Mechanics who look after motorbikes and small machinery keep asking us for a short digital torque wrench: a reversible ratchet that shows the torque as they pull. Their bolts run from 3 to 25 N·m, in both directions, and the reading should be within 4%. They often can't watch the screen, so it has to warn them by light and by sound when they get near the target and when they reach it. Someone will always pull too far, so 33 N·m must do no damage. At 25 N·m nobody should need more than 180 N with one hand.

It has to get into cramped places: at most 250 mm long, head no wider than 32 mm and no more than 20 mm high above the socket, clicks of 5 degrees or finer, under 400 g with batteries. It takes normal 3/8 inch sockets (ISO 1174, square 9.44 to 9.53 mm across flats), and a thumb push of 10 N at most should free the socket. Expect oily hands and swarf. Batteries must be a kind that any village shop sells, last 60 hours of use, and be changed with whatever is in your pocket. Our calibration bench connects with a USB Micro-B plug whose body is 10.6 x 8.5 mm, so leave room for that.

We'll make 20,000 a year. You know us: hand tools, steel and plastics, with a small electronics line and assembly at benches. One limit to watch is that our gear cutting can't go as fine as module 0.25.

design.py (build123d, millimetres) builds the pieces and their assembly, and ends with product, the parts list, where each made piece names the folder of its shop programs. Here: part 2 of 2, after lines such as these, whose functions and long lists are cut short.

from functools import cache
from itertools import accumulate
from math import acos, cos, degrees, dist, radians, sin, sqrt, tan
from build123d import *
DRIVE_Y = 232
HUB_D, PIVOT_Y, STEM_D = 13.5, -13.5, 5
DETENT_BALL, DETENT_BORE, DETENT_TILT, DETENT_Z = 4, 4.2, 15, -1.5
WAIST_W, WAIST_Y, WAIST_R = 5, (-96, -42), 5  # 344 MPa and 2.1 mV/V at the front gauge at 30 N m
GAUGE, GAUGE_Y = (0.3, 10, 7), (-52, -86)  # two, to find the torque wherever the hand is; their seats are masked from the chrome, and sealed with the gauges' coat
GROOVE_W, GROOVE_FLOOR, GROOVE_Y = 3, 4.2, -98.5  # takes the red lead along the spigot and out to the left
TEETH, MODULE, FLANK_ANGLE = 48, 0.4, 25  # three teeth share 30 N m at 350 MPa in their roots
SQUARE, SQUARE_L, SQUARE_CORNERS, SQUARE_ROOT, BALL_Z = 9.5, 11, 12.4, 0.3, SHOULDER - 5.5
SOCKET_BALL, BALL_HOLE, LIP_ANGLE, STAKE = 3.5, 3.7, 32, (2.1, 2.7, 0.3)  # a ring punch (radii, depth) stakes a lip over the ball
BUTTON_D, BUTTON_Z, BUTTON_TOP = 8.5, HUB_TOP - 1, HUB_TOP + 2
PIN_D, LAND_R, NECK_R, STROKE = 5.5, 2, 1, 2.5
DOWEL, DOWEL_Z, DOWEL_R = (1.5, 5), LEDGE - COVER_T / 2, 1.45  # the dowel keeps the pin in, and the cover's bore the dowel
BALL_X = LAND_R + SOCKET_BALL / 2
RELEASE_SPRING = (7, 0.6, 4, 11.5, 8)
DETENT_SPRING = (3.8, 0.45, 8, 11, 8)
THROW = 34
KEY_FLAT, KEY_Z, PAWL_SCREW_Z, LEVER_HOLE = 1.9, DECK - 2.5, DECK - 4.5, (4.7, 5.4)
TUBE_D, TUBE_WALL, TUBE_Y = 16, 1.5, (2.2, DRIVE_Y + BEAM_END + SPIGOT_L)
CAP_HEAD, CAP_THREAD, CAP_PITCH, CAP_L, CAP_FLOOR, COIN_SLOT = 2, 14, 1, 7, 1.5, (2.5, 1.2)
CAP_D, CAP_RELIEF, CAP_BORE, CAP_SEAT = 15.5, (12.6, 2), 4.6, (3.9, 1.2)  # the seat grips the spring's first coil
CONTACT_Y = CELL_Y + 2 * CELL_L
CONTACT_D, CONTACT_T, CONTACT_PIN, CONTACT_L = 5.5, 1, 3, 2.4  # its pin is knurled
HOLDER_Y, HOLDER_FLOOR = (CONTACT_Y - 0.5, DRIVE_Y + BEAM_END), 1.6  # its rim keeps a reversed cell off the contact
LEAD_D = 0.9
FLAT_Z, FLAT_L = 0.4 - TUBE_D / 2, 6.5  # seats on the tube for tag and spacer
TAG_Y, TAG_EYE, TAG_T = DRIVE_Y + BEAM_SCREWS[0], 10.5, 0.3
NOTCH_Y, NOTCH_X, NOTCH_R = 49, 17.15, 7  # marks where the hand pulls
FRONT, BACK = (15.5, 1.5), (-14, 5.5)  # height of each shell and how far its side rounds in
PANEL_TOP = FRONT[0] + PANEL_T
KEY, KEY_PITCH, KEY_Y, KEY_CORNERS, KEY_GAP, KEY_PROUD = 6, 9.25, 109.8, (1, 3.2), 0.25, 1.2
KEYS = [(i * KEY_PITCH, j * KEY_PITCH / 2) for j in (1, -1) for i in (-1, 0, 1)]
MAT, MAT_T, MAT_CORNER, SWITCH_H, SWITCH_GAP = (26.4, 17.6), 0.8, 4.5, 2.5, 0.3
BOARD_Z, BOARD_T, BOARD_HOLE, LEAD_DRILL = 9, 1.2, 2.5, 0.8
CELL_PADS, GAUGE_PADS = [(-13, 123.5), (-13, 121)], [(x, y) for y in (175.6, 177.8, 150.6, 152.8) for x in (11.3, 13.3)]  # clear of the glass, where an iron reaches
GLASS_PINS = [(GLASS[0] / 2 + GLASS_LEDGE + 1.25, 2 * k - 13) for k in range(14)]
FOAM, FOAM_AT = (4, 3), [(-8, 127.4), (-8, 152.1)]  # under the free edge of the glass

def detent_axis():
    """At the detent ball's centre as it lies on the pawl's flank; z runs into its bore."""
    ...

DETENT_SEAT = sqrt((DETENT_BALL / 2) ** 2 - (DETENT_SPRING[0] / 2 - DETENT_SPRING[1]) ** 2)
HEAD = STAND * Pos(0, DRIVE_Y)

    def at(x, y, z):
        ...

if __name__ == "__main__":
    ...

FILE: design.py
    def made(name, material, finish, **more):
        return {name: {"folder": name.lower().replace(" ", "_"), "material": material, "finish": finish, **more}}

    def put(way, travel, *copies):
        return {"put": list(copies), "from": way, "travel": travel}

    def lead(finish, d, *stations):
        return {"d": d, "finish": finish, "through": [["frame", at(*place), at(*way)] for place, way in stations]}

    def clicks(start, way, seated):
        """The back stroke: each tooth lifts the pawl, and the detent drops it behind the tooth."""
        return [{"move": {"drive": (start + way * (k + part)) * 360 / TEETH, "reverse": seated - way * lift}, "seconds": seconds, "steady": True}
                for k in range(CLICKS) for part, lift, seconds in ((0.55, LIFT, 0.14), (1, LIFT, 0.11), (1, 0, 0.05))]

    def key(k, x, y):
        side, half = (1 if y > 0 else -1), KEY / 2 + 0.5
        root = y - side * half
        return {"name": f"key {k}", "of": "Key mat-1", "box": [[x - half, min(root, side * MAT[1]), SWITCH_H], [x + half, max(root, side * MAT[1]), PANEL_TOP]],
                "at": at(x, KEY_Y + root, FRONT[0] - MAT_T / 2), "axis": at(-side, 0, 0), "range": [0, KEY_TIP]}

    KEY_TIP = degrees((SWITCH_GAP + 0.15) / (KEY / 2 + 0.5))  # the switch closes after 0.15
    RATING, LIFT, CLICKS = 30, 7.2, 6
    FORE, AFT, BUTT, RIGHT, LEFT = at(0, 0, 1), at(0, 0, -1), at(0, -1, 0), at(1, 0, 0), at(-1, 0, 0)
    detent = lambda z: list((HEAD * detent_axis() * Pos(0, 0, z)).position)
    OUT_OF_BORE = list(Vector(detent(0)) - Vector(detent(1)))
    LCD = "segment LCD glass 4 digits and 8 signs, 14 pins at 2, 34 x 18, 3.3 V"
    PINS = [f"Display pin-{k + 1}" for k in range(len(GLASS_PINS))]
    PADS = [f"Foam pad-{k + 1}" for k in range(len(FOAM_AT))]
    LOCKED = [("Pawl screw-1", "Reversing lever-1"), *[(f"{screw}-{k}", nut) for screw, nut in (("Cover screw", "Cover plate-1"), ("Beam screw", "Head-1")) for k in (1, 2)]]  # by threadlocker
    GREEN, DARK = "#12937a plastic", "#3a3a3c plastic"
    lead_z, groove_y = GROOVE_FLOOR + 0.6, DRIVE_Y + GROOVE_Y
    product = {
        "name": "Digital torque wrench 30 N m",
        "yearly": 20000,
        "pieces": {
            **made("Head", "alloy steel 42CrMo4", "chrome"),
            **made("Ratchet gear", "case-hardening steel 16MnCr5", "blackened steel", set=True),
            **made("Release pin", "steel C45", "blackened steel"),
            **made("Release spring", "spring steel", "spring steel"),
            **made("Pawl", "alloy steel 42CrMo4", "blackened steel"),
            **made("Reversing lever", "zinc", "black paint", threads=[{"male": False, "d": 2, "pitch": 0.4, "from": [0, 0, KEY_Z], "to": [0, 0, KEY_Z + LEVER_HOLE[0]]}]),
            **made("Detent spring", "spring steel", "spring steel"),
            **made("Cover plate", "steel C45", "nickel"),
            **made("Handle tube", "mild steel S235", "zinc steel", threads=[{"male": False, "d": CAP_THREAD, "pitch": CAP_PITCH, "from": [0, TUBE_Y[0], 0], "to": [0, TUBE_Y[0] + CAP_L + 2, 0]}]),
            **made("Contact holder", "PA6", "black plastic"),
            **made("Cell contact", "brass C260", "nickel"),
            **made("Cell sleeve", "PVC", "white plastic"),
            **made("Cell spring", "stainless steel 304", "stainless steel"),
            **made("End cap", "brass C360", "nickel", threads=[{"male": True, "d": CAP_THREAD, "pitch": CAP_PITCH, "from": [0, 0, CAP_RELIEF[1]], "to": [0, 0, CAP_L]}]),
            **made("Grip core", "ABS", GREEN),
            **made("Grip skin", "TPE", "#2b2b2c rubber"),
            **made("Rear shell", "ABS", DARK),
            **made("Front shell", "ABS", DARK),
            **made("Face panel", "ABS", DARK),
            **made("Lens", "PC", "clear"),
            **made("Lamp strip", "PC", "clear"),
            **made("Key mat", "silicone", "#1fa085 rubber"),
            **made("Port cover", "TPE", "black rubber"),
            **made("Circuit board", "FR4", "green"),

            "Socket ball": {"bought": f"BALL {SOCKET_BALL}"},
            "Detent ball": {"bought": f"BALL {DETENT_BALL}"},
            "Dowel": {"bought": f"ISO2338 {DOWEL[0]}x{DOWEL[1]}"},
            "Pawl screw": {"bought": "ISO7045 M2x6"},
            "Cover screw": {"bought": "ISO10642 M2x14", "finish": "blackened steel"},
            "Beam screw": {"bought": "ISO7380 M3x8"},
            "Housing screw": {"bought": "TAPPING 2.2x16"},
            "Cell": {"bought": "CELL AAA"},
            "Solder tag": {"bought": "solder tag M3, straight", "material": "brass, tinned", "finish": "tinned", "grams": 0.1},
            "Strain gauge": {"bought": "foil strain gauge, full bridge 1000 ohm, coated, 10 x 7", "material": "polyimide", "finish": "#c98a2b plastic", "grams": 0.05},
            "Display glass": {"bought": LCD, "material": "glass", "finish": "#b4c4b6 paint", "grams": 4},
            "Display pin": {"bought": LCD, "material": "tinned bronze", "finish": "tin", "grams": 0.015},
            "Foam pad": {"bought": "double-sided foam tape pad 4 x 3 x 2", "material": "foam", "finish": "white rubber"},
            "Sound film": {"bought": "polyimide film 10 x 7 x 0.1, self-adhesive round its edge", "material": "polyimide", "finish": "#c98a2b plastic", "grams": 0.01},
            "Collar seal": {"bought": "NBR sponge rubber sealing ring 22 x 15 x 3, soft", "material": "foam", "finish": "black rubber", "grams": 0.07},
            "Spacer": {"bought": "aluminium round spacer M3 x 3, plain, outside 6", "material": "aluminium", "finish": "plain aluminium", "grams": 0.16},
            "Washer": {"bought": "large or penny washer ISO7093 M3, 9 x 0.8, zinc steel", "material": "steel", "finish": "zinc steel", "grams": 0.35},
        },
        "bodies": {"frame": ["Head-1"], "gear": ["Ratchet gear-1", "Dowel-1"], "pin": ["Release pin-1"], "socket ball": ["Socket ball-1"],
                   "pawl": ["Pawl-1", "Reversing lever-1", "Pawl screw-1"], "detent ball": ["Detent ball-1"], "cap": ["End cap-1", "Cell spring-1"]},
        "joins": [*[[f"Strain gauge-{k}", "Head-1", "glue"] for k in (1, 2)], ["Grip skin-1", "Grip core-1", "overmould"], ["Lens-1", "Face panel-1", "glue"], ["Lamp strip-1", "Face panel-1", "glue"], ["Sound film-1", "Face panel-1", "glue"],
                  ["Cell contact-1", "Contact holder-1", "press"], ["Cell spring-1", "End cap-1", "press"], ["Port cover-1", "Front shell-1", "press"],
                  ["Port cover-1", "Front shell-1", "snap"], ["Head-1", "Handle tube-1", "press"], ["Grip core-1", "Handle tube-1", "press"], ["Cell sleeve-1", "Handle tube-1", "glue"],
                  *[[pin, "Circuit board-1", "solder"] for pin in PINS], *[[pad, other, "glue"] for pad in PADS for other in ("Circuit board-1", "Display glass-1")],
                  *[[screw, nut, "glue"] for screw, nut in LOCKED]],
        "joints": [
            {"name": "drive", "type": "hinge", "on": "frame", "moves": "gear", "at": at(0, DRIVE_Y, 0), "axis": FORE, "after": {"reverse": -LIFT}},
            {"name": "reverse", "type": "hinge", "on": "frame", "moves": "pawl", "at": at(0, DRIVE_Y + PIVOT_Y, 0), "axis": FORE, "range": [-2 * THROW, 0], "holds_by": ["Detent ball-1", "Pawl-1"]},
            {"name": "detent", "type": "slide", "on": "frame", "moves": "detent ball", "at": detent(0), "axis": OUT_OF_BORE, "range": [-2.2, 0.3]},
            {"name": "release", "type": "slide", "on": "gear", "moves": "pin", "at": at(0, DRIVE_Y, 0), "axis": AFT, "range": [0, STROKE]},
            {"name": "catch", "type": "slide", "on": "gear", "moves": "socket ball", "at": at(BALL_X, DRIVE_Y, BALL_Z), "axis": RIGHT, "range": [NECK_R - LAND_R, 0]},
            {"name": "cap", "type": "screw", "on": "frame", "moves": "cap", "at": at(0, TUBE_Y[0], 0), "axis": BUTT, "pitch": CAP_PITCH, "range": [0, 360 * CAP_L / CAP_PITCH], "comes_out": True},
        ],
        "limbs": [key(k, x, y) for k, (x, y) in enumerate(KEYS, 1)],
        "stops": [*[{"joint": "reverse", "at": end, "between": ["Pawl-1", "Ratchet gear-1"]} for end in (0, -2 * THROW)],
                  {"joint": "release", "at": STROKE, "between": ["Release pin-1", "Ratchet gear-1"]}, {"joint": "release", "at": 0, "between": ["Release pin-1", "Dowel-1"]}],
        "followers": [{"joint": "detent", "between": ["Detent ball-1", "Pawl-1"], "toward": 1}, {"joint": "catch", "between": ["Socket ball-1", "Release pin-1"], "toward": -1}],  # the socket, not a spring, pushes its ball in

        "springs": [{"copy": "Release spring-1", "from": ["gear", at(0, DRIVE_Y, BUTTON_Z - RELEASE_SPRING[4])], "to": ["pin", at(0, DRIVE_Y, BUTTON_Z)]},
                    {"copy": "Detent spring-1", "from": ["frame", detent(DETENT_SEAT + DETENT_SPRING[4])], "to": ["detent ball", detent(DETENT_SEAT)]}],
        "cables": [
            lead("red plastic", LEAD_D, ((0, CONTACT_Y + CONTACT_T + CONTACT_L, 0), (0, 1, 0)), ((0, HOLDER_Y[1] - 0.6, 1), (0, 0, 1)), ((0, HOLDER_Y[1] + 0.5, lead_z), (0, 1, 0)),
                 ((0, groove_y - 1.5, lead_z), (0, 1, 0)), ((-1.5, groove_y, lead_z), (-1, 0, 0)), ((-7.5, groove_y, lead_z), (-1, 0, 0)),
                 ((-10, groove_y + 6, -4), (-1, 0, -1)), ((CELL_PADS[0][0], groove_y - 3, 1), (0, -1, 1)), ((*CELL_PADS[0], BOARD_Z), (0, 0, 1))),
            lead("black plastic", LEAD_D, ((-TAG_EYE, TAG_Y, FLAT_Z), (0, 0, 1)), ((-TAG_EYE - 1, TAG_Y - 5, 1), (0, 0, 1)), ((CELL_PADS[1][0], TAG_Y + 3, 3), (0, 1, 0)), ((*CELL_PADS[1], BOARD_Z), (0, 0, 1))),
            *[lead(f"{colour} plastic", 0.6, ((WAIST_W / 2 + GAUGE[0], DRIVE_Y + y - 4, 2.4 - 1.6 * k), (1, 0, 0)),
                   ((10, turn, 0.4 - 1.6 * k), (1, -1, 0)), ((pad[0] + 1, pad[1] - 10, 4 - k), (0, 1, 0)), ((*pad, BOARD_Z), (0, 0, 1)))  # a slack loop, so that the leads don't load the beam
              for y, turn, pads in zip(GAUGE_Y, (groove_y + 28, groove_y + 3), (GAUGE_PADS[:4], GAUGE_PADS[4:]))
              for k, (colour, pad) in enumerate(zip(("black", "white", "green", "red"), pads))],
        ],
        "order": [
            {"put": ["Head-1"]}, put(BUTT, 90, "Collar seal-1"),
            {"group": "terminal", "steps": [{"put": ["Contact holder-1"]}, put(BUTT, 8, "Cell contact-1")]},
            put(BUTT, 6, "@terminal"), put(BUTT, 35, "Handle tube-1"), put(AFT, 5, "Solder tag-1"), put(AFT, 12, "Beam screw-1"), put(RIGHT, 10, "Strain gauge-1", "Strain gauge-2"),
            put(OUT_OF_BORE, 48, "Detent spring-1"), put(OUT_OF_BORE, 40, "Detent ball-1"), put(FORE, 12, "Reversing lever-1"), put(AFT, 15, "Pawl-1"), put(AFT, 15, "Pawl screw-1"),
            {"group": "drive", "steps": [{"put": ["Ratchet gear-1"]}, put(FORE, 12, "Release spring-1"), put(FORE, 27, "Release pin-1"), put(LEFT, 10, "Dowel-1"), put(RIGHT, 5, "Socket ball-1")]},
            put(AFT, 20, "@drive"), put(AFT, 20, "Cover plate-1"), put(FORE, 17, "Cover screw-1", "Cover screw-2"),
            {"group": "grip", "steps": [{"put": ["Grip core-1"]}, put(BUTT, 100, "Grip skin-1")]},
            put(BUTT, 100, "@grip"), put(AFT, 30, "Rear shell-1"), put(AFT, 8, "Spacer-1"), put(AFT, 5, "Washer-1"), put(AFT, 15, "Beam screw-2"),
            {"group": "board", "steps": [{"put": ["Circuit board-1"]}, put(FORE, 5, *PADS), put(FORE, 10, "Display glass-1", *PINS)]},
            put(FORE, 15, "@board"), put(FORE, 25, "Front shell-1"), put(FORE, 12, "Key mat-1"),
            {"group": "panel", "steps": [{"put": ["Face panel-1"]}, put(FORE, 10, "Lens-1", "Lamp strip-1"), put(AFT, 5, "Sound film-1")]},
            put(FORE, 15, "@panel"), put(AFT, 35, *[f"Housing screw-{k + 1}" for k in range(4)]), put(RIGHT, 6, "Port cover-1"),
            put(BUTT, 105, "Cell sleeve-1"), put(BUTT, 105, "Cell-2"), put(BUTT, 60, "Cell-1"),
            {"group": "cap", "steps": [{"put": ["End cap-1"]}, put(at(0, 1, 0), 10, "Cell spring-1")]}, put(BUTT, 15, "@cap"),
        ],
        "show": [{"move": {"key 1": KEY_TIP}, "seconds": 0.2}, {"move": {"key 1": 0}, "seconds": 0.2}, {"light": True, "seconds": 0.6}, *clicks(0, 1, 0), {"move": {"reverse": -2 * THROW}, "seconds": 0.8}, *clicks(CLICKS, -1, -2 * THROW),
                 {"move": {"release": STROKE}, "seconds": 0.5}, {"move": {"release": 0}, "seconds": 0.5}],
        "stands": False,
        "spec": {"size": [39, 38, 245], "grams": 370, "volts": 3, "run_hours": 100,
                 "loads": [{"joint": "drive", "newton_metres": RATING}, {"on": "Grip core-1", "newtons": round(1000 * RATING / (DRIVE_Y - NOTCH_Y)), "way": RIGHT, "at": at(-NOTCH_X, NOTCH_Y, 0)}]},
    }
